To: design team. Subject: gait-training exoskeleton, kick-off

A rental firm that supplies rehabilitation clinics wants a lower-limb walking exoskeleton for people who cannot stand or walk unaided. It is worn over clothes and must stand the wearer up from a chair, walk them and seat them again. The wearer balances with crutches or a walker, and a therapist walks behind. We plan 100 units a year. This is a premium product: uptime matters more than price.

Needs:
- Wearers up to 100 kg, 1.55 to 1.90 m tall, hips 370 to 430 mm wide. One therapist refits a unit between patients with ordinary keys.
- Rising from a seat, with hips and knees bent 110 degrees, takes 87 N m at each hip and 111 N m at each knee.
- Hips move from 15 degrees back to 115 forward, knees from straight to 115, ankles 8 each way.
- Walking at 2 km/h swings the knee at 200 degrees a second and the hip at 150.
- If power fails or someone presses stop, the knees still hold 111 N m.
- One hour a charge at 250 W average. Chargers at the clinics are 48 V. Expect four sessions a day and one workshop service a year.
- 27 kg with batteries. The floor carries this weight, not the wearer. A standing foot takes 1,000 N.
- At its widest setting it passes a 750 mm doorway. It also sits in an ordinary chair.
- The therapist steadies the wearer and lifts the empty unit from behind: 300 N a hand, any direction.
- Indoor use. Whatever touches the wearer wipes clean or comes off for washing.
- Gaps at moving joints stay under 8 mm or over 25 mm, against trapped fingers (IEC 60601-1).

We are a small machining and assembly shop for medical equipment. There is no budget for moulds or dies, and two fitters build every unit.

---

**What the body asks for**

1. **Leg lengths.** Hip to knee is about 0.245 of stature and knee to ankle 0.246. Statures of 1.55 to 1.90 m therefore need 380 to 467 mm in both segments. I make each adjustable from 375 to 475 mm.

2. **Load cases.** Rising from the seat sizes the drives. Power loss sizes the knee's brake, and through it the screw and its bearings. The wearer's 1,000 N goes through their own leg into the footplate, so the frame's legs carry only the frame and the joint torques.

**Getting 111 N m beside a knee without growing sideways**

3. **A screw along the limb, not a gear on the joint.** A flat gear stack on the joint axis is the obvious choice. But the motor (50 mm) and brake (33 mm) alone are 83 mm long before any gear, and they would stick out where chair arms and crutches are. A ball screw lying along the limb and pulling a crank keeps the covers within 36 mm of the drive's middle plane.

4. **Sizing.** The motor peaks at 1.8 N m and the screw is 12 x 2.5.
   - Thrust: 2π x 1.8 x 0.9 / 0.0025 = 4.07 kN.
   - At 110 degrees the 40 mm crank and 103 mm links give a lever of 31.3 mm at the knee: 127 N m, or about 120 after guide friction.
   - The hip's lever is 27.7 mm: 113 N m, or about 105 after friction.
   - Speed: 200 degrees a second on a lever of about 40 mm is 140 mm/s, or 3,350 rpm. The motor gives its 250 W at 0.55 N m, which is 4,340 rpm.

5. **Side force stays off the nut.** At full hip flexion the links push sideways with 0.82 of the thrust, 3.3 kN. The carriage's trunnions lie in line with the screw and carry bronze shoes in grooves of both side walls.

6. **One drive on the thigh, one on the pelvis.** Putting both on the thigh would leave the pelvis clean. But the knee's motor ends 325 mm from its axis and the hip's 290 mm, and the shortest thigh is 375 mm. So the hip drive stands above and behind the hip, leaning back 25 degrees.

**Knees that hold when the power goes**

7. **Brake on the knee motor.** A power-off brake of 2.2 N m holds 2π x 2.2 / 0.0025 = 5.5 kN on the screw. That is about 170 N m at 110 degrees and 114 N m straight, where the lever is shortest at 20.7 mm. I left the hips without a brake to save mass, which the check below overturns.

8. **Two ways to stop.** One contact of the stop button opens the motor supply. The other cuts the 24 V line that alone feeds the knee brakes and the drivers' gates. The torque goes and the knees lock even if the main switch has failed.

9. **Fingers.** The crank's rim closes the housing at every angle. Behind the knee a drum fills the slot, and thigh and shank are cut back to leave 26 mm at 130 degrees.

**One unit, many patients**

10. **Sliding struts, not exchange sets.** Sets of fixed-length bars would be lighter but get lost in a rental fleet. Round 20 mm struts with a scale slide in slit sleeves, each with a clamp screw. A key screw in a closed slot stops turning and pulling out. At full length at least 50 mm stays in the sleeve.
    - The thigh strut is solid 7075. If the knee's whole 111 N m bends it, the keyway section sees 111,000 / 700 = 159 MPa, a third of its yield strength. Fatigue at the slot's edges is still to be worked out.
    - The shank strut is a 42CrMo4 tube, so that the foot sensor's lead can run inside.

11. **Hips.** Two bars slide in a pelvic beam lined with PTFE tape and are clamped from behind. The pads stand 351 to 455 mm apart. A yoke below each hip sets abduction and leg rotation.

**An ankle without a motor**

12. **Springs.** A third drive per leg would add mass at the foot, where it costs most to swing. Two opposed die springs of 161 N/mm, 32 mm either side of the pin, give 2 x 161 x 32² = 330 N m/rad, or 5.8 N m a degree. They are fitted 6 mm compressed, and 10 degrees of swing takes up 5.6 mm, so neither comes loose. A knob sets the rest angle. At 10 degrees the 58 N m puts 58,000 / 540 = 107 MPa into the shank strut's keyway section.

**Torso, power and padding**

13. **The spine is the electronics tray.** A separate box on a back frame would be a second structure. One milled tray bolts to the pelvic beam, holds both boards and cools the braking resistor.

14. **Two packs** of 48 V, 4 Ah hold 384 Wh. Each lifts out of its dock after one thumb screw, for changing between sessions.

15. **Harness.** Torso, thigh and shin pads are foam under coated cloth on hook and loop. Cuffs and straps are sewn webbing and fabric. The torso wrap, shoulder straps, thigh cuffs and foot bindings are faced with the same coated cloth, and the webbing has to be coated too.

**Making 100 units, 400 drives, without moulds**

- Drive frames, side walls, cranks, yokes and ankle blocks: 7075, milled and anodised. Inside corners get cutter radii, and dowels set the walls to the frame.
- Pelvic beam and spine: 6061, milled.
- Motor cans: 6061, turned with ribs, bore and bearing seat on one axis, then milled for the lead slot.
- Links, retainers, lids and metal plates: laser-cut sheet, with accurate holes finished in a jig. Footplates and shin plates are also bent.
- Drive covers, can and hub caps, battery docks and controller case: PA12, powder printed. The drive covers have 1.6 mm walls.
- Bought: motors, brakes, encoders, ball screws, bearings, PTFE-lined bushes, die springs, battery packs, buckles.

**Cables**

- A braided bundle runs from the torso to each hip drive and on to the knee, with a wide loop outside the thigh for the length setting.
- The foot sensor's lead coils inside the shank, for the same reason.

**Assembly and service**

1. Build each drive: frame, crank and links, first wall, screw and nut, second wall. At the knee the second link goes on inside the frame; at the hip the first wall goes on before the crank.
2. Add thrust bearings, lock nut, retainer, rotor, can, brake (so far knees only) and encoder, then run the drive on the bench.
3. Build the feet with springs, rocker and shank strut.
4. Build the torso. Slide in the hip drives, then hang yokes, thigh struts, knee drives and feet. Each foot sensor's lead is drawn through the shank before its strut slides in.
5. Lay the remaining cables, close the covers, and fit pads and batteries.

In service a drive comes off as a unit, so the firm can swap it and repair it later.

**Check against the brief**

- Stature and hip width: met for legs and hips, 375 to 475 mm segments and 351 to 455 mm. The shoulder straps start 545 mm above the hips, but at 1.55 m the shoulders are only about 0.288 x 1,550 = 446 mm up, so short wearers are missed there. They need lower anchors on the back plate, and a shorter back pad for the straps to come out over.
- Refit by one therapist with keys: to be tested.
- Seat-rise torque: met by calculation at the hip, about 105 N m against 87. Not yet shown at the knee, about 120 against 111. The knee's margin is thin and rests on assumed friction, so the bench must decide whether it needs a stronger motor.
- Travel: met. Hip 20 back to 135 forward, knee 0 to 130, ankle 10 each way.
- Swing speed: met, 3,350 rpm at the knee and about 2,500 at the hip.
- Knees locked without power: to be proved on the bench. By calculation they hold 114 N m at the worst angle, a margin of only 3 N m, and a brake that gives 2.1 N m instead of 2.2 would miss, so 2.2 has to be its guaranteed minimum. The hips go free, so the therapist must steady the trunk. From behind that can fail when a wearer folds forward, so holding the hips is missed: each hip motor needs the 2.2 N m brake as well, about 0.3 kg apiece. Two more 8 W brakes lift the load on the 24 V line from 0.9 to 1.6 A, so its 1 A supply must grow, and hip and knee brakes alike need a release that works without power, or a wearer locked upright could not be seated. Still to be worked out are that release, a socket for the brake on the hip's driver, where the bus takes the knee's brake socket, and the battery packs' way out past a motor can 35 mm longer. The model below has no hip brakes yet, and must not be released without them.
- One hour at 250 W on 48 V: met with new packs, 384 Wh, until they fade to 65%. Their maker must say after how many sessions. A dock that joins them to the clinics' chargers isn't in the model yet.
- Four sessions a day between yearly services: met by calculation for the screws, but not yet shown for their thrust bearings, the guide shoes, bushes and ankle springs. At continuous thrust (1.24 kN) the screw with its 25 mm nut, rated 6.5 kN, lasts (6.5 / 1.24)³ = 144 million turns. With about 28 turns a stride and 2,500 strides an hour, that is some 2,000 hours, against the 1,000 that 250 days of four one-hour sessions make. A 20 mm nut of 5 kN would last (5 / 1.24)³ = 66 million turns, some 900 hours, and fall just short. I treat the screws and their thrust bearings as service parts. The longer nut does nothing for the bearings, whose own life must still be worked out, like that of shoes, bushes and springs.
- 27 kg: missed. I estimate 30.8 kg, which the struts, bearings and ankles account for in part. With hip brakes at least 4.4 kg must go before release, and a weight list has to show where.
- Weight to the floor, 1,000 N on a foot: met in layout, since the footplate lies flat on its tread. Its bent rail beside the ankle is to be tested.
- 750 mm doorway: met with the legs not swung outward, about 650 mm over the cables at the widest hip setting.
- Ordinary chair: the joints reach it. Fit is to be tested. Over the hip covers it is 370 + 2 x (40.5 + 36) = 523 mm wide on the narrowest wearer and 583 on the widest, and the cables add about 40. Arms closer than that rule a chair out, and the buyer must say if such chairs count.
- 300 N a hand: the handle bars are lightly stressed, at most 300 x 58 / 402 = 43 MPa against a yield of 110. The lid under them is to be tested.
- Cleaning: met for pads, which pull off, and facings, which wipe clean. The torso wrap, shoulder straps, thigh cuffs and foot bindings come off only with tools, so their coated cloth wipes clean in place. The webbing of straps and tabs will too once it is coated, which the model doesn't call for yet.
- Finger gaps: 26 mm behind the knee. Missed at the ankle, where a gap of up to 15 mm opens and shuts behind the rocker's socket and needs a guard. The rest is to be tested with probes.
- Cost: not costed.
- Two fitters, 100 units a year: 250 days leave 2.5 a unit. The build has yet to be timed.
- Also weak: the shin cuffs close on calves of 380 to 490 mm, so a wasted calf needs extra padding. The calf liners are sewn in, so every unit comes with a set of smaller cuffs, sized to the thinnest calves the clinics measure. That size is still open, and the model below has only the larger cuffs. Thigh cuffs start at 450 mm, so thinner thighs need thicker liners, also still to be drawn.

design.py (build123d, millimetres) builds the pieces and their assembly, and ends with product, the parts list, where each made piece names the folder of its shop programs. Its other words: bodies: what moves as one, the first standing still; joins: how the copies of a body hold; joints: a tree, each at 0 in the pose drawn; stops: copies that meet at the end of a range; loops: pins that close a linkage; couples: gears, screws, belts and cables; springs: their two ends; order: each copy with the way it comes from, and how far; show: about six seconds of the product at work; carries: the load of its use; yearly: how many are made in a year; spec: the ratings, loads, sizes and flows of such a product; drives: what moves each axis; tools: tool points with their payload; balances: it walks, flies, swims or balances; harnesses: wires and cables with their ends, holds and runs, cut to length; tolerances: datums, sizes and fits that matter, by piece. Part 1 of 5:

FILE: design.py
import functools
import math
from collections import defaultdict

from build123d import *


# ---------------------------------------------------------------- settings and pose
SIDES = {"left": 1, "right": -1}
HIP_HALF, HIP_HALF_RANGE = 216, (216, 268)  # middle to hip drive: 351 to 455 wide, between the hip pads
THIGH, SHANK, LEG_RANGE = 420, 425, (375, 475)
HIP_RANGE, KNEE_RANGE, ANKLE_SWING = (-20, 135), (0, 130), 10
ABDUCTION_RANGE, ROTATION_RANGE = (-2, 30), (-5, 30)
CANT = 3  # the legs run inward from the hip knuckles
FLEXION = {"left": {"hip": 0, "knee": 0}, "right": {"hip": 27, "knee": 37}}
KNUCKLE, ANKLE_HEIGHT = 80, 92  # hip axis to abduction pin; ankle axis to floor

# ---------------------------------------------------------------- drive module
# Z is the joint's axis, Y runs along the ball screw to the motor, X from the axis to the screw.
# Angles about the joint count from -Y toward +X. The limb line leans LIMB_LEAN from Y, away from the screw.
LIMB_LEAN = 10
DRIVE_LEAN = {"hip": 25, "knee": LIMB_LEAN}
JOINT_RANGE = {"hip": HIP_RANGE, "knee": KNEE_RANGE}
SCREW_X, SCREW_D, LEAD, SCREW_FOOT, SCREW_FLATS = 55, 12, 2.5, 51, (7, 250, 260)  # the flats, across and from to, hold it against its lock nut
CRANK_R, LINK, LINK_BOW, LINK_W, LINK_T, LINK_Z, PIN_D, PIN_PLAY = 40, 103, 5, 12, 4, 8, 8, 0.02  # pins are f7, for ISO 3547 bushes
CRANK_TOP = {"hip": 140, "knee": 135}  # the crank pin's angle with the limb fully extended
CORE, CHEEK, HUB_TOP, ARM = 13, 17.5, 26.5, 7.8  # half thicknesses: frame, over cheeks, over hubs, crank arm
HOOD_R, HOOD_IN, FRONT, FRONT_IN, TOP, TOP_IN = 60, 50.5, 86, 76, 186, 174
# Rear bar and driver's box follow a line (x, y, lean): the limb line at a knee; at a hip, one that leaves the knee motor 25 clear at full flexion of the shortest thigh.
BOX_LINE = {"hip": (12, -5, -3), "knee": (0, 0, LIMB_LEAN)}
REAR, REAR_IN, CHIN = -10, {"hip": 1, "knee": 20.5}, 27
NECK, STOP_T = 13, 3  # half width of a crank's neck; stop pad
STOP_AT = {"extension": 28, "flexion": 24}  # along the crank arm's flank, and along the neck
CRANK_HUB_R, CRANK_EYE_R, SHAFT_TIGHT, RETAINER_T = 18, 9.5, 0.07, 3
# Against fingers, gaps stay under 8 or over 25 (IEC 60601-1): a crank's rim shuts the hood at every angle, and its neck stops short of the hood's lip.
RIM_R, RIM_IN, RIM_TAIL, RIM_WAY, LIP_BACK = CRANK_R + CRANK_EYE_R, 45, 54, 41.5, 49
# Behind a knee the crank's hub is a drum that fills the slot between the cheeks, and thigh and shank are cut back to leave a gullet at full flexion.
DRUM_R, GULLET, GULLET_LEAN = 27, 26, (180 - KNEE_RANGE[1]) / 2
STOP_BLOCK_R, STOP_DOWELS_AT = 44, {"hip": [(37, 180), (36, 207)], "knee": [(36, 170)]}  # radius and angle
JOINT_BEARING, THRUST_BEARING, TAIL_BEARING = (20, 42, 12), (10, 26, 8), (8, 16, 5)  # 6004, 7000, 688
JOINT_SEAT, TAIL_SEAT, BUSH_SEAT, PIN_SEAT = 41.98, 16.02, 10, 7.94  # the tail bearing is bonded, the rest is pressed
HUB_D, HUB_EDGE, HUB_HOLE, HUB_SCREW, HUB_TAP, HUB_CAP_T, HUB_RING, SENSOR_EAR = 58, 2, 30, 24.5, 9, 3, (26, 32), 2
GUIDE_W, GUIDE_DEEP, GUIDE_SPAN, CHEEK_RELIEF = 14, 3, (24, 148), 2
SHOE_L, SHOE_T, SHOE_Z, SHOE_KEY, SHOE_LEAD_IN = 24, 3.7, 12.1, 6, 0.5
NUT_SEAT, NUT_D, NUT_L, NUT_NOSE, CARRIAGE_FOOT, PILOT_D = 22, 21, 25, 9, 9, 22  # at full extension the nut's top runs up to 2.4 into the pilot bore
CARRIAGE_TOP, CARRIAGE_HALF, CARRIAGE_NECK, CARRIAGE_EAR, CARRIAGE_ROOT, CARRIAGE_SCREWS = 9.5, 20, 9, 6, 2, (-15.5, 15.5)
CAN_D, CAN_BORE, CAN_RIM, NOSE_TOP, BULKHEAD = 50, 44, 202, 210, (270, 276)
CAN_TOP = {"hip": 285, "knee": 320}
CAN_SCREW_DEEP = 9.7  # from a can screw's head; the hole stops short of the thrust bearings' seat
RIB_PITCH, RIB_GROOVE, RIB_DEEP, RIB_FIRST = 7, 3, 1.3, 214  # the ribs run all round the can
STATOR, ROTOR, STATOR_BORE = (218, 268), (221, 265), 26
BRAKE_D, BRAKE_L, ENCODER_W, ENCODER_L, TAIL_SCREW = 43, 33, 20, 7, 13
LEADWAY_R, LEADWAY_W, LEADWAY_DEEP, LEADWAY_FOOT, LEAD_COVER_T = 23.4, 10, 4, 206, 1.2  # encoder and brake leads run down a slot in the can's wall, outside stator and brake
NOSE_SCREWS = [(x, y) for x in (-15.5, 15.5) for y in (-9, 9)]
COVER_T, BOX_TOP, BOX_SEAT, BOX_FRONT, BOX_FOOT, BROW, HIP_BROW, BROW_FOOT, CONE_TIP = 1.6, 36, 33.6, 44, 42, 92, 5, 166, 146
BROW_RECESS = (173, 193, 9, 0.8)  # from, to, half width, depth
CONE_RIBS, CONE_RIB_DEEP = range(RIB_FIRST - 7 * RIB_PITCH, CAN_RIM - RIB_PITCH, RIB_PITCH), 0.7  # the can's ribs run on over the cone
BOARD_T, SPREADER_T, GAP_PAD_T, SPREADER_SCREWS = 1.6, 3, 0.5, (-22, 22)
DRIVER_SIZE, DRIVER_AT, DRIVER_HOLES, SPREADER_L = (49, 94), (17, 119), [(-18.5, -24), (18.5, 24)], 58
CLAMP_WAYS = {"foot": (0, 25.5, 2.2), "angle": (12, 25.5, 2.2), "bus": (31, 25.8, 7.1)}  # across, height, diameter
CLAMP_W, CLAMP_L, CLAMP_TOP, CLAMP_SCREWS, CABLE_SQUEEZE = 46, 10, 30, (6, 21.5), 0.3

# ---------------------------------------------------------------- legs
STRUT_D, STRUT_PLAY, KEY_W, KEY_DEEP, KEY_CORNER, KEY_BACK, STOP_SLOT_W = 20, 0.05, 5.1, 2.2, 1, 43, 6.1
TICK_PITCH, TICK_BALL, TICK_DEEP = 10, 3, (0.15, 0.3)  # the length scale is shallow and round-bottomed, for the struts' fatigue life
SLEEVE_HALF, SLEEVE_EDGE, SLEEVE_LUG, LUG_L, PINCH_AT = 15, 5, 26, 18, (20.5, 9)
SLIT_W, SLIT_SAW, SLIT_L = 1.5, 50, 16
THIGH_MOUTH, THIGH_BORE, SHANK_MOUTH, SHANK_BORE, SHANK_ROOT = 212, 155, 250, 178, 64
THIGH_STRUT, SHANK_STRUT, SHANK_SUNK = 199, 223, 40  # the shank strut is a steel tube, and goes into the ankle's socket at its full section
STRUT_BORE, STRUT_FUNNEL, LEAD_HOLE, LEAD_PORT, LEAD_IN, LEAD_OUT = 13, 17, 6, 9, 14, 80  # the foot sensor's lead runs inside the shank: in above the rocker, out below the knee
TONGUE, KNUCKLE_PIN, KNUCKLE_SEAT, LOCK_R, EAR = 11, 10, 9.96, 22, 21
YOKE_IN, YOKE_OUT, YOKE_FLOOR, YOKE_SEAT, YOKE_FOOT, SWIVEL_AT, SWIVEL_TIP = 19, 14, 36.5, 38, 76, 50, 8
SADDLE_AT, SADDLE_IN, SADDLE_T, SADDLE_H, SADDLE_SCREWS, THIGH_CUFF_TILT = 60, 31, 12, 30, (-14, 14), 20
SADDLE_TAPER, STAY_SCREWS = [(9, 42), (7.5, 70)], [(angle, z) for angle in (40, 62) for z in (-8, 8)]  # thickness and angle round the back of the thigh; angle and height
SHIN_AT, SHIN_IN, SHIN_AHEAD, SHIN_R, SHIN_STEP, SHIN_PLATE_ARC, SHIN_PLATE_H, SHIN_PLATE_T = 130, 96, 20, 69, 41.5, 110, 130, 3
CUFF_W, CUFF_T, STRAP_W, THIGH_STRAP_W, STRAP_T, LINER_T, PLATE_LINER_T, CLOTH_T, TAPE_T = 58, 5, 38, 50, 2, 5, 8, 1, 1
BOW_T, BOW_H, BOW_ROOT, BOW_SEAT, BOW_BEND, BOW_SCREWS, SHIN_SCREWS = (15, 13.5, 8), 24, 16, 29, 42, (23, 38), (-6, 6)  # thick at its root, thin at its tip
SHIN_PLATE_R = SHIN_R - 2 * TAPE_T - SHIN_PLATE_T
SHIN_LINED, SHIN_OPENING, TAB_ROOT, TAB_STEP, TAB_PULL = SHIN_PLATE_R - 2 * TAPE_T, -56, 40, 40, 7  # radius; angle; a tab's sewn arc, the radius of its step onto the tape, its free arc
HOOPS = {"Shin facing": (SHIN_LINED - PLATE_LINER_T - CLOTH_T, CLOTH_T, CUFF_W, SHIN_PLATE_ARC),
         "Shin liner": (SHIN_LINED - PLATE_LINER_T, PLATE_LINER_T, CUFF_W, SHIN_PLATE_ARC),
         "Shin plate": (SHIN_PLATE_R, SHIN_PLATE_T, SHIN_PLATE_H, SHIN_PLATE_ARC),
         "Calf facing": (SHIN_R - LINER_T - CLOTH_T, CLOTH_T, CUFF_W, 356 - SHIN_PLATE_ARC),
         "Calf liner": (SHIN_R - LINER_T, LINER_T, CUFF_W, 356 - SHIN_PLATE_ARC),
         "Shin cuff": (SHIN_R, CUFF_T, CUFF_W, 358),
         "Shin edging": (SHIN_R + CUFF_T, CLOTH_T, 7, 358),
         "Shin strap": (SHIN_R + CUFF_T, STRAP_T, STRAP_W, 358)}
CLOSURES = {"Shin tab": (SHIN_R + CUFF_T + STRAP_T, 1, STRAP_W, 170),  # hook-and-loop tape: radius of the hooks' ground, the side they face, width, arc
            "Shin cuff": (SHIN_PLATE_R + SHIN_PLATE_T, 1, STRAP_W, SHIN_PLATE_ARC - 6),
            "Shin liner": (SHIN_PLATE_R, -1, STRAP_W, SHIN_PLATE_ARC - 6)}
TAPES = {f"{name} {half} tape": (r + side * (k + 0.5) * TAPE_T - TAPE_T / 2, TAPE_T, width, arc)
         for name, (r, side, width, arc) in CLOSURES.items() for k, half in enumerate(("hook", "loop"))}
# A thigh cuff is flat enough behind for a large thigh, and soft everywhere else. Its line is the strap's outer face, from the yoke round the back.
THIGH_BACK_R, THIGH_CORNER_R, THIGH_BACK_ARC, THIGH_START = 110, 50, 100, (84, -5)
THIGH_FRONT_R = (THIGH_BACK_R + THIGH_CORNER_R - (THIGH_BACK_R - THIGH_CORNER_R) * math.cos(math.radians(THIGH_BACK_ARC))) / 2
THIGH_LINE = [(THIGH_BACK_R, THIGH_BACK_ARC), (THIGH_CORNER_R, 180 - THIGH_BACK_ARC), (THIGH_BACK_R - THIGH_CORNER_R) * math.sin(math.radians(THIGH_BACK_ARC)), (THIGH_FRONT_R, 180)]
SHELL_T, SHELL_W, SHELL_SPAN, SHELL_DEEP, SHELL_TAPES = 4, 90, (28, 190), STRAP_T + CUFF_T, (-28, 28)  # the plate is a plastic shell, and gives beyond the saddle's tip
SHELL_LINED, LINER_SPAN, LINER_W = SHELL_DEEP + SHELL_T + 2 * TAPE_T, (22, 200), SHELL_W + 8
THIGH_LAYERS = {"Thigh cuff": (204, 784, STRAP_T, CUFF_T, CUFF_W),  # from and to along that line, depth under it, thickness, width
                "Thigh strap": (204, 784, 0, STRAP_T, THIGH_STRAP_W),
                "Thigh edging": (204, 784, STRAP_T - CLOTH_T, CLOTH_T, 4),
                "Thigh plate": (*SHELL_SPAN, SHELL_DEEP, SHELL_T, SHELL_W),
                "Thigh liner": (*LINER_SPAN, SHELL_LINED, PLATE_LINER_T, LINER_W),
                "Thigh facing": (*LINER_SPAN, SHELL_LINED + PLATE_LINER_T, CLOTH_T, LINER_W),
                "Front liner": (250, 600, SHELL_DEEP, LINER_T, CUFF_W),
                "Front facing": (250, 600, SHELL_DEEP + LINER_T, CLOTH_T, CUFF_W),
                "Thigh tab hook tape": (205, 565, -TAPE_T, TAPE_T, THIGH_STRAP_W),
                "Thigh tab loop tape": (168, 525, -2 * TAPE_T, TAPE_T, THIGH_STRAP_W),
                "Thigh liner hook tape": (40, 178, SHELL_LINED - 2 * TAPE_T, TAPE_T, 25),
                "Thigh liner loop tape": (40, 178, SHELL_LINED - TAPE_T, TAPE_T, 25)}
THIGH_TAB, SHELL_CORNER = (138, 532), 12  # where the tab leaves the saddle, and where it ends

# ---------------------------------------------------------------- ankle (X forward, Y up) and foot (X outward, Y back)
ANKLE_HALF, ANKLE_CORE, ANKLE_FOOT, ANKLE_TOP, ANKLE_PIN, ANKLE_SEAT, ANKLE_PLATE_T = 54, 14, -70, 42, 10, 9.97, 4
ANKLE_OUTLINE = [(ANKLE_HALF, 6, 6), (20, ANKLE_TOP, 6), (-47, ANKLE_TOP, 6), (-ANKLE_HALF, 35, 6)]
ANKLE_SCREWS, ANKLE_DOWELS = [(49, -65), (-49, -65), (50, -3), (-50, 18)], [(-42.5, 36), (0, -64)]
SOCKET_HALF, SOCKET_TOP, SOCKET_SEAT, SOCKET_PIN, TENON_PIN, ROCKER_ARM, ROCKER_REACH = 16, 52, 19.91, 20, 4, (5, 19), 41
SPRING_X, SPRING_D, SPRING_BORE, SPRING_FLOOR, SPRING_FITTED, SPRING_WAY = 32, 25, 12.5, -63, 58, 8.5  # ISO 10243 die springs; the way for the rear one's screw
TREAD_T, PLATE_T, FILM_T, INSOLE_T, PLATE_BEND = 6, 6, 0.5, 3, 9
FOOT_X, HEEL, BALL, BALL_HALF, WAIST_HALF, TOE_L, TOE_LIFT, TOE_R = -77, 56, -160, 54, 42, 70, 8, 60
BINDING_AT, BINDING_EAR, BINDING_T, BINDING_PITCH, BINDING_Z = -88, 48, 3, 28, 31
BINDING_RISE, BINDING_ARC = 34, 86  # one of the two flaps
EAR_HIGH, EAR_CORNER = 19, 6  # a binding ear, above its bend
RAIL_FRONT, RAIL_CORNER, RAIL_RELIEF = -122, 12, 5  # the outer ear is one rail with the ankle cheek, and its bend ends in a round relief
LADDER_W, LADDER_T, LADDER_ARC, LADDER_PITCH, RATCHET_AT, RATCHET = 20, 3, 160, 3, 118, (44, 32, 11)  # the toothed strap, and its buckle's angle and size
INSOLE_SLOT, INSOLE_GRID, INSOLE_SLOTS_AT = (3, 11), (26, 22), (-143, 22)  # the slots' middle behind the ball, and on the toe
TAIL_AT, TAIL_W, TAIL_SOCKET = 41, 8, (36, 42, 4.8)  # the sensor film's tail runs up the ankle cheek; its socket: from and to above the bend, height
GUARD_SPAN, GUARD_T, GUARD_TOP, GUARD_HUMP = (34, ANKLE_HALF), 3.5, 96, (13, 82, 7.2)  # the cover over them: along Y, thickness, top, and its hump

# ---------------------------------------------------------------- torso (origin between the hips)
SLIDE_Y, SLIDE_Z, SLIDE_L = (154, 180), (64, 108), 192  # the channel, and a slide's length
SLIDEWAY_W, SLIDEWAY_T, BOND_LINE, SLIDE_PLAY, WIDTH_SLOT_FLOOR = 15, 0.5, 0.1, 0.4, 176.5  # tapes line the channel; the clamp screw takes up the play
SLIDE_SCREWS, SLIDE_DOWELS = [(y, z) for y in (161, 173) for z in (72, 100)], [(160, 86), (174, 86)]
BEAM_HALF, BEAM_FRONT, BEAM_WALL, BEAM_CAP_T = 176, 148, 10, 8
BEAM_ROWS = (SLIDE_Z[0] - BEAM_WALL / 2, SLIDE_Z[1] + BEAM_WALL / 2)
CAP_SCREWS = [(x, z) for x in (-168, -140, -45, 45, 140, 168) for z in BEAM_ROWS]
SPINE_SCREWS = [(x, z) for x in (-60, -22, 22, 60) for z in BEAM_ROWS]
WIDTH_STOP, WIDTH_CLAMP = 100, 156
SPINE_HALF, SPINE_Y, SPINE_Z, SPINE_WALL, SPINE_FLOOR = 70, (128, 174), (44, 570), 4, 3
LID_T, LID_FOOT, BELT_Z, SIDE_Z = 3, 122, (186, 258), 326  # belts and side straps are anchored at these heights
LID_SCREWS = [(x, z) for x in (-63, 63) for z in (133, *BELT_Z, SIDE_Z, 420, 563)]
WING_HALF, WING_T, WING_Z, WING_TAIL = 160, 3, (222, 570), 160
BACK_WINDOWS = [(-52, 52, 180, SIDE_Z - 40, 12), (-52, 52, SIDE_Z + 40, 545, 12)]  # over the spine; the bridge between them ties the side straps' anchors together
POST_H, POWER_AT, POWER_SIZE, COMPUTER_AT, COMPUTER_SIZE, BOARD_INSET = 6, 320, (108, 90), 505, (108, 60), 5
DIODE_AT, DIODE_LAND, DIODE_RECESS = (32, -2), 25, 0.8  # the packs' diodes give their heat to two lands of the spine
DIODE_PAD, DIODE_PAD_T, DIODE_SQUEEZE = 22, 2, 0.3  # a gap pad lies in each land's recess, under the power board
GLAND_D, GLAND_AT, PACK_LEAD_AT, PACK_LEAD_HOLE, SOUNDER_AT = 16, (156, 160), (152, 232), 17, (28, 16)
STOP_BUTTON_AT, SWITCH_AT, CORD_SOCKET_AT = (38, 420), (-30, 385), (36, 465)
CORD_D, CORD_HOLDER_AT, CORD_WAYS, CORD_SCREWS, CORD_LOOP = 5, (-12, 548), (24, 32, 40), (-12, 10), (32, 150)  # the controller's cord hangs in two loops: radius, height
DUMP_SIZE, DUMP_AT, DUMP_SCREWS, DUMP_LAND, DUMP_EAR = (80, 40, 10), 166, (-35, 35), 3, 1.5  # the braking resistor
CUTOUT_SIZE, CUTOUT_LUG = (9, 19, 5), 0.8  # its thermal cut-out: width, reach from the screw and height
HANDLE_X, HANDLE_Z, HANDLE_OUT, HANDLE_D, HANDLE_R = 50, (165, 335), 58, 16, 32
PACK_X, PACK_Y, PACK_Z, PACK_WALL, PACK_LOCK = (71, 160), (128.5, 177), (267, 570), 2.5, (52, 515)
PACK_RAILS, PACK_RAIL_W, PACK_RIB = [(275, 400), (425, 550)], 10, 1.2  # raised along the front edge of a pack's outer side
DOCK_SCREWS = [(88, 234), (144, 234)]
PENDANT, PENDANT_AT, PENDANT_TILT, CRADLE_SCREWS = (134, 80, 28), (156, 626), 15, (-22, 22)
BACK_PAD_T, PAD_TOP, PATCH = 25, 545, 38
PATCHES = {"Back pad": [(x, z) for x in (-90, 90) for z in (305, 460)], "Back cushion": [(0, 220), (0, 450)], "Sacral pad": [(-40, 86), (40, 86)], "Hip pad": [(0, 0)]}  # hook and loop
PADS = {"Back pad": ([(128, 128, 25), (136, 400, 200), (100, PAD_TOP, 20)], BACK_PAD_T - 2 * TAPE_T, 10),  # half outline, thickness, the foam's edge radius
        "Back cushion": ([(90, 146, 25), (84, 340, 200), (50, PAD_TOP - 14, 25)], 13, 10),
        "Sacral pad": ([(62, 5, 25), (82, 124, 14)], BACK_PAD_T - 2 * TAPE_T, 10),
        "Hip pad": ([(33, -37, 28), (33, 37, 28)], 9, 6)}
WRAP_T, WRAP_Z, WRAP_H, WRAP_START, WRAP_EDGING, BELT_TAPE_ARC = 5, 232, 195, 100, 10, 58
SEAM_W, SEAM_T, WRAP_SEAMS, LUMBAR_SEAM = 8, 0.5, (118, 140, 386), (146, 335)  # taped seams: along each half of the wrap; length and height across the back cushion
WRAP_PATH = [8, (60, -90), 50, (125, -90), 42]  # one half, from the back pad to the opening in front
BELT_ROOT, BELT_BEND, BELT_SLANT = 84, 12, 65  # a belt comes out from behind the back pad
SHOULDER_W, SHOULDER_T, PIPING_W, PIPING_T, EDGING_W = 56, 5, 8, 3, 5
SHOULDER_PATH = [25, (34, -80), 49, (130, -85), 45, (85, -97), 25]
SHOULDER_X = (58, 152, 14)  # from the middle at its root and its end, and its swing between
SIDE_W, SIDE_BEND, CHEST_W, CHEST_BUCKLE, SLIDER_TAB = 25, 5, 20, (56, 28, 9), (8, 36)
STRAP_X, STRAP_TAIL, LIFT_Z, LOOP_SEWN = {"Side": 147, "Lift": 98}, {"Side": 125, "Lift": 70, "Chest": 150}, 560, 42  # from the middle; spare webbing behind each buckle
BAR_D, BAR_PITCH, CHEST_BARS = 4, 14, {"loop": -24, "strap": 16}  # the buckles' round bars

# ---------------------------------------------------------------- sockets: their nets from pin 1 on
ENCODER_SOCKET, MOTOR_SOCKET, FEED_SOCKET, LEG_SOCKET, PACK_PLUG, KEYPAD_SOCKET = -17.5, -3.3, 14, 13, 33, -30  # along a board's edge
PEG_IN, PEG_PITCH = 4.6, 4.7  # a bus socket's two pegs, from that edge and apart
BUS_PINS, MOTOR_PINS = "+48V GND RUN CANH +48V GND GND CANL", "PHASE_U PHASE_V PHASE_W"  # pin 7 takes the CAN pair's screen
FEED_PINS = "+48V GND RUN CANH +48V GND BRAKE CANL"  # a driver's upper socket takes the bus at a hip, and the brake at a knee
ENCODER_PINS, ANGLE_PINS, FOOT_PINS = "+5V GND ENC_CLOCK ENC_DATA ENC_SELECT", "+5V GND ANGLE", "+3V3 TOE HEEL GND"
LINK_PINS, PENDANT_PINS = "+5V GND CANH CANL ENABLE MAIN PACK_SENSE BUS_SENSE RUN_SENSE", "+5V GND KEYPAD_TX KEYPAD_RX"
STOP_PINS, DUMP_PINS, CUTOUT_PINS = "STOP_A STOP_B ON ARMED", "SWITCHED DUMP", "GUARD STANDBY"

# ---------------------------------------------------------------- standard parts
CLEAR = {3: 3.4, 4: 4.5, 5: 5.5, 6: 6.6, 8: 9}
CAP_HEAD = {3: (5.5, 2.5), 4: (7, 3), 5: (8.5, 4), 6: (10, 5), 8: (13, 6)}  # across, key
BUTTON_HEAD = {3: (5.7, 2), 4: (7.6, 2.5), 5: (9.5, 3), 6: (10.5, 4)}
SUNK = 2.24  # a countersunk head, in diameters
CLINCH_HOLE = 6.4  # for a self-clinching nut M5

X, Y, Z = Vector(1, 0, 0), Vector(0, 1, 0), Vector(0, 0, 1)
ARC = "arc"
CUT, KEEP = Mode.SUBTRACT, Mode.INTERSECT
ALONG_LIMB = Plane(Rot(0, 0, LIMB_LEAN))
BOX = {joint: Pos(x, y) * Rot(0, 0, lean) for joint, (x, y, lean) in BOX_LINE.items()}


# ================================================================ sketch and feature helpers
def sin(degrees):
    return math.sin(math.radians(degrees))


def cos(degrees):
    return math.cos(math.radians(degrees))


def polar(r, angle):
    return r * sin(angle), -r * cos(angle)


def turn(x, y, angle):
    return x * cos(angle) - y * sin(angle), x * sin(angle) + y * cos(angle)


def limb(across, along):
    return turn(across, along, LIMB_LEAN)


def boxed(joint, across, along):
    return spot(BOX[joint], across, along)[:2]


def boxed_at(joint, across, y):
    """The point at height y of a line beside the box's line."""
    x0, y0, lean = BOX_LINE[joint]
    return x0 + (across - (y - y0) * sin(lean)) / cos(lean), y


def on(x, y, z, way=Z):
    """A place on a face, with its Z pointing out of that face."""
    return Plane((x, y, z), x_dir=Y if abs(way.X) > 0.9 else X, z_dir=way).location


def outline(*corners):
    """A sketch through corners (x, y) or (x, y, radius); (x, y, ARC) is a point on an arc between its neighbours."""
    points, runs = [Vector(*c[:2]) for c in corners], []
    for k, (corner, p) in enumerate(zip(corners, points)):
        before, after, r = points[k - 1], points[(k + 1) % len(points)], corner[2] if len(corner) > 2 else 0
        if r == ARC:
            runs.append((before, p, after))
        elif r:
            a, b = (before - p).normalized(), (after - p).normalized()
            half = math.acos(a.dot(b)) / 2
            runs.append((p + a * (r / math.tan(half)), p + (a + b).normalized() * (r / math.sin(half) - r), p + b * (r / math.tan(half))))
        else:
            runs.append((p,))
    with BuildSketch() as sketch:
        with BuildLine():
            for last, run in zip(runs[-1:] + runs, runs):
                if (run[0] - last[-1]).length > 1e-6:
                    Line(last[-1], run[0])
                if len(run) == 3:
                    ThreePointArc(*run)
        make_face()
    return sketch.sketch


def both_sides(*corners):
    """The corners of a right half, and those of the left."""
    return [*corners, *((-c[0], *c[1:]) for c in reversed(corners))]


def rect(x0, x1, y0, y1, r=0):
    return outline((x0, y0, r), (x1, y0, r), (x1, y1, r), (x0, y1, r))


def centred(w, h, r=0):
    return rect(-w / 2, w / 2, -h / 2, h / 2, r)


def discs(d, *centres):
    with BuildSketch() as sketch:
        with Locations(*(centres or [(0, 0)])):
            Circle(d / 2)
    return sketch.sketch


def pad(sketch, start, end, plane=Plane.XY, mode=Mode.ADD):
    extrude(plane.offset(min(start, end)) * sketch, amount=abs(end - start), dir=plane.z_dir, mode=mode)


def pocket(sketch, start, end, plane=Plane.XY):
    pad(sketch, start, end, plane, CUT)


def pad_y(sketch, y0, y1, mode=Mode.ADD):
    """Extrudes a sketch in X and Z along Y."""
    pad(sketch, -y0, -y1, Plane.XZ, mode)


def turned(*profile, at=Pos(), mode=Mode.ADD):
    """Revolves corners (radius, z) about Z."""
    revolve(at * (Plane.XZ * outline(*profile)), Axis.Z.located(at), mode=mode)


def holes(places, d, depth, mouth=0):
    """Holes into the faces at these places; mouth is the diameter of a 90 degree countersink."""
    rim = [(d / 2, (d - mouth) / 2), (mouth / 2, 0)] if mouth else [(d / 2, 0)]
    with BuildPart() as drill:
        turned((0, 0), (0, -depth), (d / 2, -depth), *rim)
    with Locations(*places):
        add(drill.part, mode=CUT)


def edges_at(part, level, axis=Axis.Z):
    """The outer edges of the flat faces at that level."""
    faces = part.faces().filter_by(axis).filter_by_position(axis, level - 0.01, level + 0.01)
    return [edge for face in faces for edge in face.outer_wire().edges()]


def handed(shape, hand, about=Plane.XY):
    if hand > 0:
        return shape
    with BuildPart() as other:
        mirror(shape, about)
    return other.part


def path_length(path):
    """A path is straights (length) and arcs (radius, angle), and starts at the origin along X."""
    return sum(math.radians(abs(step[1])) * step[0] if isinstance(step, tuple) else step for step in path)


def course(path, distance):
    """The place at that distance along a path."""
    place = Pos()
    for step in path:
        run = min(distance, path_length([step]))
        if isinstance(step, tuple):
            r = math.copysign(*step)
            place = place * Pos(0, r) * Rot(0, 0, math.degrees(run / r)) * Pos(0, -r)
        else:
            place = place * Pos(run, 0)
        distance -= run
    return place


def outside(path, gap):
    return [(step[0] + gap, step[1]) if isinstance(step, tuple) else step for step in path]


def stretch(path, start, end):
    """The part of a path between two distances."""
    steps = []
    for k, step in enumerate(path):
        share = (min(end, path_length(path[:k + 1])) - max(start, path_length(path[:k]))) / path_length([step])
        if share > 1e-6:
            steps.append((step[0], step[1] * share) if isinstance(step, tuple) else step * share)
    return steps


def path_end(path):
    return course(path, path_length(path))


def spot(place, x=0, y=0, z=0):
    return tuple((place * Pos(x, y, z)).position)


def band(path, t):
    """The edge of a strip that follows a path."""
    def side(offset):
        corners = [(0, offset)]
        for k, step in enumerate(path):
            end = path_length(path[:k + 1])
            if isinstance(step, tuple):
                corners.append((*spot(course(path, end - path_length([step]) / 2), y=offset)[:2], ARC))
            corners.append(spot(course(path, end), y=offset)[:2])
        return corners
    return outline(*side(-t / 2), *reversed(side(t / 2)))


def shaped_band(path, t, edges, sections=40):
    """Lofts a strip along a path; edges(distance) gives the Z of its two edges."""
    stations = [path_length(path) * k / sections for k in range(sections + 1)]
    loft([course(path, s) * (Plane.YZ * rect(-t / 2, t / 2, *edges(s))) for s in stations])


def flange(root, width, t, radius, angle, shape):
    """Bends a sheet up. root: on its underside where the bend starts, X outward; shape: the flange from the bend's end on."""
    revolve(root * (Plane.YZ * rect(-width / 2, width / 2, 0, t)), Axis((0, 0, t + radius), -Y).located(root), angle)
    pad(shape, 0, t, Plane(root * Pos(0, 0, t + radius) * Rot(0, -angle, 0) * Pos(0, 0, -t - radius)))


def ring(bore, d, z0, z1):
    with BuildPart() as part:
        turned((bore / 2, z0), (d / 2, z0), (d / 2, z1), (bore / 2, z1))
    return part.part


def flat(sketch, t):
    with BuildPart() as part:
        pad(sketch, 0, t)
    return part.part


# ================================================================ standard parts
def make_standard(name):
    norm, size = name.split()
    d, length = [*map(float, size.lstrip("M").split("x")), 0][:2]
    shank = [(0, -length), (0.4 * d, -length), (d / 2, 0.1 * d - length)]

    def hexagon(across):
        return outline(*(turn(across / 2 / cos(30), 0, 60 * k) for k in range(6)))

    with BuildPart() as part:
        if norm == "ISO4762":
            head, key = CAP_HEAD[d]
            turned(*shank, (d / 2, 0), (head / 2, 0), (head / 2, 0.9 * d), (head / 2 - 0.08 * d, d), (0, d))
            pocket(hexagon(key), 0.45 * d, d)
        elif norm == "ISO7380":
            head, key = BUTTON_HEAD[d]
            turned(*shank, (d / 2, 0), (head / 2, 0), (head / 2, 0.08 * d), (0.39 * head, 0.36 * d, ARC), (0.23 * head, 0.55 * d), (0, 0.55 * d))
            pocket(hexagon(key), 0.22 * d, d)
        elif norm == "ISO10642":
            turned(*shank, (d / 2, (1 - SUNK) * d / 2), (SUNK * d / 2, 0), (0, 0))
            pocket(hexagon(BUTTON_HEAD[d][1]), -0.44 * d, 0)
        elif norm == "ISO4026":
            turned(*shank, (d / 2, 0), (0, 0))
            pocket(hexagon(d / 2), -0.39 * length, 0)
        elif norm == "ISO2338":
            turned((0, 0), (d / 2 - 0.5, 0), (d / 2, 0.5), (d / 2, length - 0.5), (d / 2 - 0.5, length), (0, length))
        elif norm == "STUD":
            turned((0, 0), (d / 2, 0), (d / 2, length - 0.5), (d / 2 - 0.5, length), (0, length))
        elif norm == "DIN1587":
            pad(hexagon(1.75 * d), 0, 0.8 * d)
            turned((0, 0), (0.82 * d, 0), (0.82 * d, 2 * d, 0.8 * d), (0, 2 * d))
            pocket(discs(d), 0, 1.375 * d)
        elif norm == "ISO7089":
            turned((0.525 * d, 0), (d, 0), (d, 0.2 * d), (0.525 * d, 0.2 * d))
        else:
            across, high = {8: 13, 10: 16}[d], 0.5 * d if norm == "ISO4035" else 0.85 * d
            collar = [(0.47 * across, high), (0.4 * across, 1.15 * d), (d / 2, 1.15 * d)] if norm == "ISO7040" else [(d / 2, high)]
            turned((d / 2, 0), (0.49 * across, 0), (0.6 * across, 0.12 * d), (0.6 * across, high - 0.12 * d), (0.49 * across, high), *collar)
            pad(hexagon(across), 0, 2 * d, mode=KEEP)
    return part.part


def make_bearing_ring(size, which):
    bore, d, width = size
    split = bore + (d - bore) * 0.325
    return ring(bore, split, 0, width) if which == "inner" else ring(split + 0.1, d, 0, width)


def make_clinch_nut():
    with BuildPart() as part:
        turned((2.5, -0.9), (CLINCH_HOLE / 2, -0.9), (CLINCH_HOLE / 2, 0), (4.35, 0), (4.35, 2), (2.5, 2))
    return part.part


def make_gland():
    with BuildPart() as part:
        turned((0, -8), (GLAND_D / 2, -8), (GLAND_D / 2, 5.5), (10.6, 5.5), (10.6, 19), (GLAND_D / 2, 25), (0, 25))
        pad(outline(*(turn(10.95, 0, 60 * k) for k in range(6))), 0, 3.5)
        pocket(discs(7), -8, 25)
    return part.part


# ================================================================ drive module
WALL_SCREWS = [(80.5, 42), (80.5, 112), (80.5, 180)]
FRAME_SCREWS = {"hip": [*WALL_SCREWS, *(boxed("hip", -4.5, s) for s in (68, 125, 174)), (60, 16.5)],
                "knee": [*WALL_SCREWS, *(limb(15.5, s) for s in (68, 125, 180)), polar(54.7, 84)]}
FRAME_DOWELS, STOP_DOWELS = [(28, 180), (81, 76)], {joint: [polar(*p) for p in places] for joint, places in STOP_DOWELS_AT.items()}
PANEL_SCREWS, BOX_SCREWS = [(70, 48), (71, 136)], {joint: [boxed(joint, DRIVER_AT[0], 57), boxed(joint, -5.5, 184)] for joint in BOX}
FEED_AT, FEED_HOLE = (20, 193.3), 10  # the hip's supply enters through the inner cover here


def neck_angle(joint, flexion):
    return DRIVE_LEAN[joint] - flexion


def crank_lead(joint):
    """From a crank's neck to its pin."""
    return CRANK_TOP[joint] - neck_angle(joint, JOINT_RANGE[joint][0])


def crank_pin_at(joint, flexion):
    return polar(CRANK_R, neck_angle(joint, flexion) + crank_lead(joint))


def trunnion_height(joint, flexion):
    x, y = crank_pin_at(joint, flexion)
    return y + math.sqrt(LINK ** 2 - (SCREW_X - x) ** 2)


LEDGE = trunnion_height("knee", KNEE_RANGE[1]) - CARRIAGE_FOOT - STOP_T  # a knee's flexion ends inside the drive: the carriage lands on two pads on this ledge
FLANK = math.degrees(math.acos((CRANK_HUB_R - CRANK_EYE_R) / CRANK_R))  # from a crank's pin to where its arm's flank meets the hub


def stop_seat(joint, which, along):
    """A place on a face that carries a stop pad: the crank's arm meets one, a hip crank's neck the other."""
    if which == "extension":
        return Rot(0, 0, CRANK_TOP[joint] + FLANK - 90) * on(CRANK_HUB_R + STOP_T, -along, 0, -X)
    return Rot(0, 0, neck_angle(joint, JOINT_RANGE[joint][1])) * on(-NECK - STOP_T, -along, 0, X)


def stop_face(joint, which, along):
    return spot(stop_seat(joint, which, along))[:2]


def pelvic(y, z):
    """A torso point in the hip drive's plane."""
    return turn(y, z, DRIVE_LEAN["hip"])


def stop_faces(joint):
    """The corners between a joint's two stop faces."""
    return [(*stop_face(joint, "flexion", 17), 2), (*stop_face(joint, "extension", 15), 4)]


def stop_end(joint, which, r):
    """Where a stop face reaches that radius."""
    return stop_face(joint, which, math.sqrt(r ** 2 - math.hypot(*stop_face(joint, which, 0)) ** 2))


def on_hood(joint, across):
    """Where a line beside the box's line crosses the hood's inner circle."""
    x, y, lean = BOX_LINE[joint]
    offset = across + turn(x, y, -lean)[0]
    return turn(offset, math.sqrt(HOOD_IN ** 2 - offset ** 2), lean)


GULLET_END = (GULLET / 2 + SLEEVE_HALF * cos(GULLET_LEAN)) / sin(GULLET_LEAN)  # from the knee to where the gullet runs out, on thigh and shank alike


def hood_lip(joint):
    return neck_angle(joint, JOINT_RANGE[joint][0]) + LIP_BACK


def frame_core(joint, hood, front, rear):
    """The C-shaped frame: hood, front wall, motor seat and rear bar, with the holes that all drives share."""
    pad(outline(*hood, (HOOD_R, 11, 10), (FRONT, CHIN, 6), *front, (FRONT, TOP), *rear,
                (*boxed_at(joint, REAR_IN[joint], TOP_IN), 6), (FRONT_IN, TOP_IN, 6), (FRONT_IN, 32, 6), (56, 22, 6)), -CORE, CORE)
    holes([on(*p, side * CORE, Z * side) for p in FRAME_SCREWS[joint] for side in (1, -1)], 4, 10.5)
    holes([on(*p, CORE) for p in FRAME_DOWELS], 5, 2 * CORE)
    holes([on(SCREW_X, TOP, 0, Y)], PILOT_D, TOP - TOP_IN, PILOT_D + 0.8)
    holes([on(SCREW_X + x, TOP, z, Y) for x, z in NOSE_SCREWS], 4, TOP - TOP_IN + 1)


def sleeve(mouth, depth):
    """A strut's bore with its slit, pinch screw and key screw. mouth: X to the front, Y out of the bore."""
    holes([mouth * on(0, 0, 0, Y)], STRUT_D, depth, STRUT_D + 1)
    saw_x = 1 - STRUT_D / 2 - SLIT_SAW / 2
    pocket(rect(saw_x - SLIT_SAW / 2, saw_x + SLIT_SAW / 2, -SLIT_L - SLIT_SAW / 2, SLIT_SAW, SLIT_SAW / 2), -SLIT_W / 2, SLIT_W / 2, Plane(mouth))
    pinch = mouth * Pos(-PINCH_AT[0], -PINCH_AT[1], ARM)
    holes([pinch], CLEAR[5], ARM)
    holes([pinch], 5, 2 * ARM)
    holes([mouth * on(-SLEEVE_HALF, -KEY_BACK, 0, -X)], 5, SLEEVE_HALF - 8)


THIGH_SLEEVE = Rot(0, 0, LIMB_LEAN) * Pos(0, THIGH_MOUTH)
SHANK_SLEEVE = Pos(0, -SHANK_MOUTH) * Rot(180, 0, 0)


def make_knee_frame():
    with BuildPart() as part:
        lip, end, way = hood_lip("knee"), CRANK_TOP["knee"] + RIM_TAIL, (HOOD_IN - RIM_WAY) / 2
        hood = [(HOOD_IN, 0), (*polar(HOOD_IN, 85), ARC), polar(HOOD_IN, lip), polar(HOOD_R, lip), (*polar(HOOD_R, 85), ARC), (HOOD_R, 0)]
        notch = [stop_end("knee", "extension", RIM_WAY), (*polar(RIM_WAY, 180), ARC), polar(RIM_WAY, end), (*turn(way, way - HOOD_IN, end), ARC), polar(HOOD_IN, end),
                 (*polar(HOOD_IN, 180), ARC), on_hood("knee", REAR_IN["knee"])]  # takes the tail of the crank's rim
        r = DRUM_R + 1
        wiper = [turn(GULLET / 2, math.sqrt(r ** 2 - (GULLET / 2) ** 2), LIMB_LEAN + GULLET_LEAN), (0, r, ARC), stop_end("knee", "extension", r)]
        frame_core("knee", hood, [], [(*boxed_at("knee", SLEEVE_HALF, TOP), 5), limb(SLEEVE_HALF, THIGH_MOUTH), limb(-SLEEVE_HALF, THIGH_MOUTH), limb(-SLEEVE_HALF, GULLET_END), *wiper, *notch])
        pad(outline((HOOD_IN, 0), (HOOD_R - 2, 0), (HOOD_R - 2, 22), (FRONT_IN + 1, CHIN + 2), (FRONT_IN + 1, LEDGE + 6), (FRONT_IN, LEDGE + 6), (FRONT_IN, LEDGE, 4.5),
                    (SCREW_X - 11, LEDGE, 1), polar(HOOD_IN, 119), (*polar(HOOD_IN, 105), ARC)), -ARM, ARM)
        for side in (1, -1):
            edge, tangent = side * CORE, SLEEVE_EDGE - SLEEVE_HALF
            pocket(outline((tangent, edge), (-SLEEVE_HALF, edge, SLEEVE_EDGE), (-SLEEVE_HALF, edge - side * SLEEVE_EDGE), (-SLEEVE_LUG, edge)), 0, -THIGH_MOUTH, Plane(Rot(0, 0, LIMB_LEAN) * Rot(90, 0, 0)))
        pad(outline((-SLEEVE_HALF + 1, THIGH_MOUTH), (-SLEEVE_LUG, THIGH_MOUTH, 3), (-SLEEVE_LUG, THIGH_MOUTH - LUG_L, 3), (-SLEEVE_HALF, THIGH_MOUTH - LUG_L - 8, 6),
                    (-SLEEVE_HALF, THIGH_MOUTH - 2 * LUG_L), (-SLEEVE_HALF + 1, THIGH_MOUTH - 2 * LUG_L)), -ARM, ARM, ALONG_LIMB)
        sleeve(THIGH_SLEEVE, THIGH_BORE)
        holes([on(*p, CORE) for p in STOP_DOWELS["knee"]], 5, 2 * CORE)  # takes the extension stop's load into the cheeks
    return part.part


def make_hip_frame():
    with BuildPart() as part:
        back, lip = SLIDE_Y[1] + 6, polar(HOOD_IN, hood_lip("hip"))
        wing = [(FRONT, 100, 8), (*pelvic(back, 54), 8), (*pelvic(back, 150), 5), (BROW + 4, 207, 3), (BROW + 4, BROW_FOOT - 7, 4.5), (FRONT, BROW_FOOT - 7, 4.5)]
        frame_core("hip", [lip, (HOOD_R, lip[1])], wing, [boxed_at("hip", REAR, TOP), on_hood("hip", REAR), (*on_hood("hip", REAR / 2), ARC), on_hood("hip", REAR_IN["hip"])])
        holes([on(*pelvic(*p), CORE) for p in SLIDE_SCREWS], CLEAR[6], 2 * CORE)
        holes([on(*pelvic(*p), CORE) for p in SLIDE_DOWELS], 5, 2 * CORE)
    return part.part


def make_stop_block():
    """Carries the hip's two stop pads inside the crank's rim."""
    with BuildPart() as part:
        ends = [stop_end("hip", which, STOP_BLOCK_R - 4) for which in ("flexion", "extension")]
        pad(outline((*ends[0], 1), *stop_faces("hip"), (*ends[1], 1), polar(STOP_BLOCK_R, 166), (*polar(STOP_BLOCK_R, 195), ARC), polar(STOP_BLOCK_R, 222)), -CORE, CORE)
        holes([on(*p, CORE) for p in STOP_DOWELS["hip"]], 5, 2 * CORE)
    return part.part


def hub_screws(height, side=1):
    return [on(end * HUB_SCREW, 0, side * height, Z * side) for end in (1, -1)]


def make_cheek(joint, hand=1):
    """The hip's cheeks are round, and cover the window of its crank."""
    back = {"hip": [(*boxed_at("hip", REAR, HOOD_IN + 5), 8.5), polar(HOOD_IN + 3, 190), (-HOOD_IN - 1.5, 0, ARC)],
            "knee": [(*limb(REAR, 40), 20), (-30.5, 12, 30), (-29, -62.5, 26), polar(HOOD_R, 5), (*polar(HOOD_R, 45), ARC)]}[joint]
    with BuildPart() as part:
        pad(outline((HOOD_R, 0), (HOOD_R, 11, 10), (FRONT, CHIN, 6), (FRONT, TOP), boxed_at(joint, REAR, TOP), *back), CORE, CHEEK)
        turned((0, CHEEK), (HUB_D / 2, CHEEK), (HUB_D / 2, HUB_TOP, HUB_EDGE), (0, HUB_TOP))
        holes([on(0, 0, CORE, -Z)], JOINT_SEAT, JOINT_BEARING[2], JOINT_BEARING[1] + 0.8)
        pocket(discs(HUB_HOLE), CORE, HUB_TOP)
        holes(hub_screws(HUB_TOP), 3, HUB_TAP)
        pocket(rect(SCREW_X - GUIDE_W / 2, SCREW_X + GUIDE_W / 2, *GUIDE_SPAN, 5), CORE, CORE + GUIDE_DEEP)
        spreader = [boxed(joint, DRIVER_AT[0], DRIVER_AT[1] + y) for y in SPREADER_SCREWS]
        land, edge = SCREW_X - GUIDE_W / 2 - 6, REAR_IN[joint] + 1
        ends = [62, *(y + side * 5 for _, y in spreader for side in (-1, 1) if edge < DRIVER_AT[0]), TOP_IN - 2]  # ribs take the spreader's screws
        for low, high in zip(ends[::2], ends[1::2]):
            pocket(outline((land, low, 5), (land, high, 5), (*boxed_at(joint, edge, high), 5), (*boxed_at(joint, edge, low), 5)), CORE, CORE + CHEEK_RELIEF)
        holes([on(*p, CHEEK) for p in FRAME_SCREWS[joint]], CLEAR[4], CHEEK - CORE, SUNK * 4)
        holes([on(*p, CHEEK) for p in FRAME_DOWELS + STOP_DOWELS[joint]], 5, CHEEK - CORE)
        clamp = [boxed(joint, clamp_across(f, hand), BOX_FOOT + CLAMP_L / 2) for f in CLAMP_SCREWS]
        holes([on(*p, CHEEK) for p in PANEL_SCREWS + BOX_SCREWS[joint] + spreader + clamp], 3, CHEEK - CORE)
        holes([on(*boxed(joint, DRIVER_AT[0] + hand * x, DRIVER_AT[1] + y), CHEEK) for x, y in DRIVER_HOLES], CLEAR[3], 0.5)  # room for the tips of the board's screws
    return handed(part.part, hand)


def clamp_across(across, hand):
    """Board and clamp are the same on both hands, so their ways change sides."""
    return DRIVER_AT[0] + hand * (across - DRIVER_AT[0])


NECK_ROOT = -math.sqrt(RIM_R ** 2 - NECK ** 2)  # where a crank's neck leaves its rim


def crank_back(joint):
    """From a crank arm's flank round the hub to the neck."""
    flank = crank_lead(joint) + FLANK
    if joint == "hip":
        return [polar(CRANK_HUB_R, flank), (*polar(CRANK_HUB_R, 260), ARC), polar(CRANK_HUB_R, 300), (-NECK, -13.5, 8)]
    return [(*turn(-21, -CRANK_HUB_R, flank), 4.2), polar(DRUM_R, flank - 37), (*polar(DRUM_R, 260), ARC), polar(DRUM_R, -GULLET_LEAN),
            (*turn(GULLET / 2, -DRUM_R, -GULLET_LEAN), 10), (-SLEEVE_HALF, -GULLET_END, 20)]


def rim_corner(offset, angle, side, r=4.2):
    """The round corner from inside a crank's rim to a straight face, which lies at that offset from the axis toward that angle."""
    along = side * math.sqrt((RIM_IN - r) ** 2 - (offset + r) ** 2)
    centre = Vector(turn(along, -offset - r, angle))
    to_rim, to_face = centre.normalized(), Vector(polar(-1, angle))
    a, b, c = (tuple(centre + way * r)[:2] for way in (to_rim, (to_rim + to_face).normalized(), to_face))
    return [a, (*b, ARC), c]


def crank_seats(joint):
    pad(discs(25), -CORE, CORE)
    holes([on(0, 0, CORE)], JOINT_BEARING[0], 2 * CORE, JOINT_BEARING[0] + 0.8)
    holes([on(*polar(CRANK_R, crank_lead(joint)), ARM)], BUSH_SEAT, 2 * ARM, BUSH_SEAT + 0.8)


def make_hip_crank():
    with BuildPart() as part:
        end = -KNUCKLE - LOCK_R - 9
        pad(outline((NECK, NECK_ROOT, 7), polar(RIM_R, 26), (0, RIM_R, ARC), polar(RIM_R, -26), (-NECK, NECK_ROOT, 7), (-NECK, end, 4), (NECK, end, 4)), -ARM, ARM)
        pocket(outline(*rim_corner(CRANK_HUB_R, crank_lead("hip") + FLANK, -1), *crank_back("hip"), *reversed(rim_corner(NECK, 270, 1)), (*polar(RIM_IN, 230), ARC)), -ARM, ARM)
        crank_seats("hip")
        pad(rect(-NECK, NECK, end, -30), -TONGUE, TONGUE)
        holes([on(NECK, -KNUCKLE, 0, X)], KNUCKLE_PIN + 2, 2 * NECK, KNUCKLE_PIN + 2.8)
        holes([on(NECK, -KNUCKLE - LOCK_R, 0, X)], 8.2, 2 * NECK)
    return part.part


def make_shank_link():
    with BuildPart() as part:
        pad(outline((-SLEEVE_HALF, -SHANK_MOUTH), (SLEEVE_HALF, -SHANK_MOUTH), (SLEEVE_HALF, -SHANK_ROOT, 10), (-SLEEVE_HALF, -SHANK_ROOT, 10)), -CORE, CORE)
        fillet([e for e in edges_at(part, CORE) + edges_at(part, -CORE) if e.center().Y > 1 - SHANK_MOUTH], SLEEVE_EDGE)
        end, half, lug = crank_lead("knee") + RIM_TAIL, (RIM_R - RIM_IN) / 2, BOW_ROOT + BOW_SEAT
        rim = [(NECK, NECK_ROOT, 7), polar(RIM_R, 26), (*polar(RIM_R, 90), ARC), polar(RIM_R, end), (*turn(half, half - RIM_R, end), ARC), polar(RIM_IN, end), (*polar(RIM_IN, end - 10), ARC)]
        pad(outline(*rim, *rim_corner(CRANK_HUB_R, crank_lead("knee") + FLANK, -1), *crank_back("knee"),
                    (-SLEEVE_HALF, LUG_L + 8 - SHANK_MOUTH, 6), (-SLEEVE_LUG, LUG_L - SHANK_MOUTH, 3), (-SLEEVE_LUG, -SHANK_MOUTH, 3),
                    (SLEEVE_HALF, -SHANK_MOUTH), (SLEEVE_HALF, -SHIN_AT - 16, 6), (lug, -SHIN_AT - 16, 4), (lug, 16 - SHIN_AT, 4), (SLEEVE_HALF, 16 - SHIN_AT, 6),
                    (SLEEVE_HALF, -70, 20), (NECK, -60, 20)), -ARM, ARM)
        crank_seats("knee")
        sleeve(SHANK_SLEEVE, SHANK_BORE)
        holes([on(x, -SHIN_AT, ARM) for x in BOW_SCREWS], 6, 2 * ARM)
        holes([on(0, -LEAD_OUT, CORE)], LEAD_PORT, 2 * CORE)  # the lead's plug passes, and a hook from the other side
    return part.part


SHAFT_HALF, SHAFT_R, SHAFT_FLOOR = CORE + JOINT_BEARING[2] - 0.5, JOINT_BEARING[0] / 2, 17

SHAFT_END = [(SHAFT_R - 0.5, SHAFT_HALF), (SHAFT_R, SHAFT_HALF - 1), (SHAFT_R, CORE), (SHAFT_R + SHAFT_TIGHT / 2, CORE - 1)]  # ground: journal and the crank's seat


def make_joint_shaft():
    with BuildPart() as part:
        turned((0, SHAFT_HALF - 3), (3.05, SHAFT_HALF - 3), (3.05, SHAFT_HALF), *SHAFT_END, *((r, -z) for r, z in reversed(SHAFT_END)), (7, -SHAFT_HALF), (7, SHAFT_FLOOR), (0, SHAFT_FLOOR))
    return part.part


def link_outline():
    w = LINK_W / 2
    with BuildSketch() as sketch:
        add(outline((w, 0), (w + LINK_BOW, LINK / 2, ARC), (w, LINK), (-w, LINK), (LINK_BOW - w, LINK / 2, ARC), (-w, 0)))
        add(discs(17, (0, 0), (0, LINK)))
    return sketch.sketch


def make_link():  # bowed to pass the hub
    with BuildPart() as part:
        pad(link_outline(), 0, LINK_T)
        holes([on(0, 0, LINK_T)], PIN_SEAT, LINK_T, PIN_D + 0.6)
        holes([on(0, LINK, LINK_T)], BUSH_SEAT, LINK_T, BUSH_SEAT + 0.6)
    return part.part


TRUNNION_END = CORE + GUIDE_DEEP - 0.4


def make_carriage(stock=0):
    """Trunnions in line with the screw keep moments off the nut. Both are ground to f7 in one holding."""
    with BuildPart() as part:
        ear = CARRIAGE_TOP - CARRIAGE_EAR
        pad(outline(*both_sides((CARRIAGE_NECK, -CARRIAGE_FOOT, 1), (CARRIAGE_NECK, ear, CARRIAGE_ROOT), (CARRIAGE_HALF, ear), (CARRIAGE_HALF, CARRIAGE_TOP))), -ARM, ARM)
        end, r = TRUNNION_END, (PIN_D - PIN_PLAY) / 2
        turned((0, -end), (r - 0.2, -end), (r + stock, 0.2 + stock - end), (r + stock, end - 0.2 - stock), (r - 0.2, end), (0, end))
        for x, z in ((1, 1), (1, -1), (-1, 1), (-1, -1)):
            pocket(rect(x * SHOE_KEY / 2, x * PIN_D, -PIN_D, PIN_D), z * SHOE_Z, z * end)
        holes([on(0, CARRIAGE_TOP, 0, Y)], SCREW_D + 0.5, CARRIAGE_TOP + CARRIAGE_FOOT)
        holes([on(x, CARRIAGE_TOP, 0, Y) for x in CARRIAGE_SCREWS], CLEAR[5], CARRIAGE_EAR)
    return part.part


BLOCK_T = NUT_SEAT - CARRIAGE_TOP


def make_nut_block():
    """Takes the ball nut's M18 x 1 nose. The play of its screws lets the nut find the ball screw's line before they are tightened."""
    with BuildPart() as part:
        pad(outline(*both_sides((6, -12, 10), (CARRIAGE_HALF, -4.5, 3), (CARRIAGE_HALF, 4.5, 3), (6, 12, 10))), 0, BLOCK_T)
        holes([on(0, 0, BLOCK_T)], 18, BLOCK_T)
        holes([on(x, 0, BLOCK_T) for x in CARRIAGE_SCREWS], 5, BLOCK_T)
    return part.part


def make_stop_pad():
    return flat(centred(10, 15, 1), STOP_T)


def make_guide_shoe():  # a trunnion's flats key it, with play enough to find its groove
    with BuildPart() as part:
        pad(centred(GUIDE_W - 0.08, SHOE_L, 2), 0, SHOE_T)
        pocket(centred(SHOE_KEY + 0.06, PIN_D + 1.6, 2.1), 0, SHOE_T)
        chamfer(part.faces().sort_by(Axis.Z)[-1].edges(), SHOE_LEAD_IN)
    return part.part


# The motor's pieces lie along Z at their heights in the drive; -X is the side of the leads.
def tail_height(joint):
    return BULKHEAD[1] + (BRAKE_L if joint == "knee" else 0)


def make_ball_screw(joint):
    with BuildPart() as part:
        seat, end, r = NOSE_TOP - 2 * THRUST_BEARING[2], tail_height(joint), TAIL_BEARING[0] / 2
        turned((0, SCREW_FOOT), (SCREW_D / 2 - 1, SCREW_FOOT), (SCREW_D / 2, SCREW_FOOT + 1), (SCREW_D / 2, seat), (5, seat), (5, NOSE_TOP + 7), (r, NOSE_TOP + 7),
               (r, end - 0.5), (r - 0.5, end), (0, end))
        for side in (1, -1):
            pocket(rect(side * SCREW_FLATS[0] / 2, side * SCREW_D, -r, r), *SCREW_FLATS[1:])
    return part.part


def make_lock_nut():  # a hook spanner takes it from the side
    with BuildPart() as part:
        turned((5, 0), (6.7, 0), (9, 0.8), (9, 4), (7.5, 5.2), (5, 5.2))
        for k in range(4):
            pocket(rect(7.5, 10, -1.5, 1.5), 0, 5.2, Plane(Rot(0, 0, 90 * k)))
    return part.part


def make_ball_nut():
    with BuildPart() as part:
        bore = SCREW_D / 2 + 0.03
        turned((bore, -NUT_NOSE), (9, -NUT_NOSE), (9, 0), (NUT_D / 2, 0), (NUT_D / 2, NUT_L), (bore, NUT_L))
    return part.part


def can_screws(height):
    return [on(0, side * (CAN_D / 2 - 0.3), height, Y * side) for side in (1, -1)]


def make_bearing_nose():
    with BuildPart() as part:
        seat, bore, spigot, pilot = NOSE_TOP - 2 * THRUST_BEARING[2], THRUST_BEARING[1] / 2, CAN_BORE / 2 - 0.02, PILOT_D / 2 - 0.02
        face = NOSE_TOP - 0.2  # the retainer bears on the outer rings
        turned((8, TOP - 3), (pilot - 0.5, TOP - 3), (pilot, TOP - 2.5), (pilot, TOP), (23, TOP), (23, CAN_RIM), (spigot, CAN_RIM), (spigot, face - 0.5), (spigot - 0.5, face),
               (bore + 0.4, face), (bore, face - 0.4), (bore, seat), (10, seat), (10, seat - 1), (8, seat - 1))
        holes([on(*p, face) for p in NOSE_SCREWS], CLEAR[4], face - TOP)
        pocket(rect(-30, -14.5, -5.2, 5.2, 3.5), TOP + 3, face)
        holes(can_screws(CAN_RIM + 4.5), 3, CAN_SCREW_DEEP)
    return part.part


def retainer_outline():
    with BuildSketch() as sketch:
        Circle(21.7)
        Circle(10.5, mode=CUT)
        add(rect(-30, -14.5, -5.2, 5.2, 3.5), mode=CUT)
    return sketch.sketch


def make_bearing_retainer():
    with BuildPart() as part:
        pad(retainer_outline(), 0, RETAINER_T)
        holes([on(*p, RETAINER_T) for p in NOSE_SCREWS], CLEAR[4], RETAINER_T)
    return part.part


def rib_grooves(joint):
    return range(RIB_FIRST, CAN_TOP[joint] - 11, RIB_PITCH)
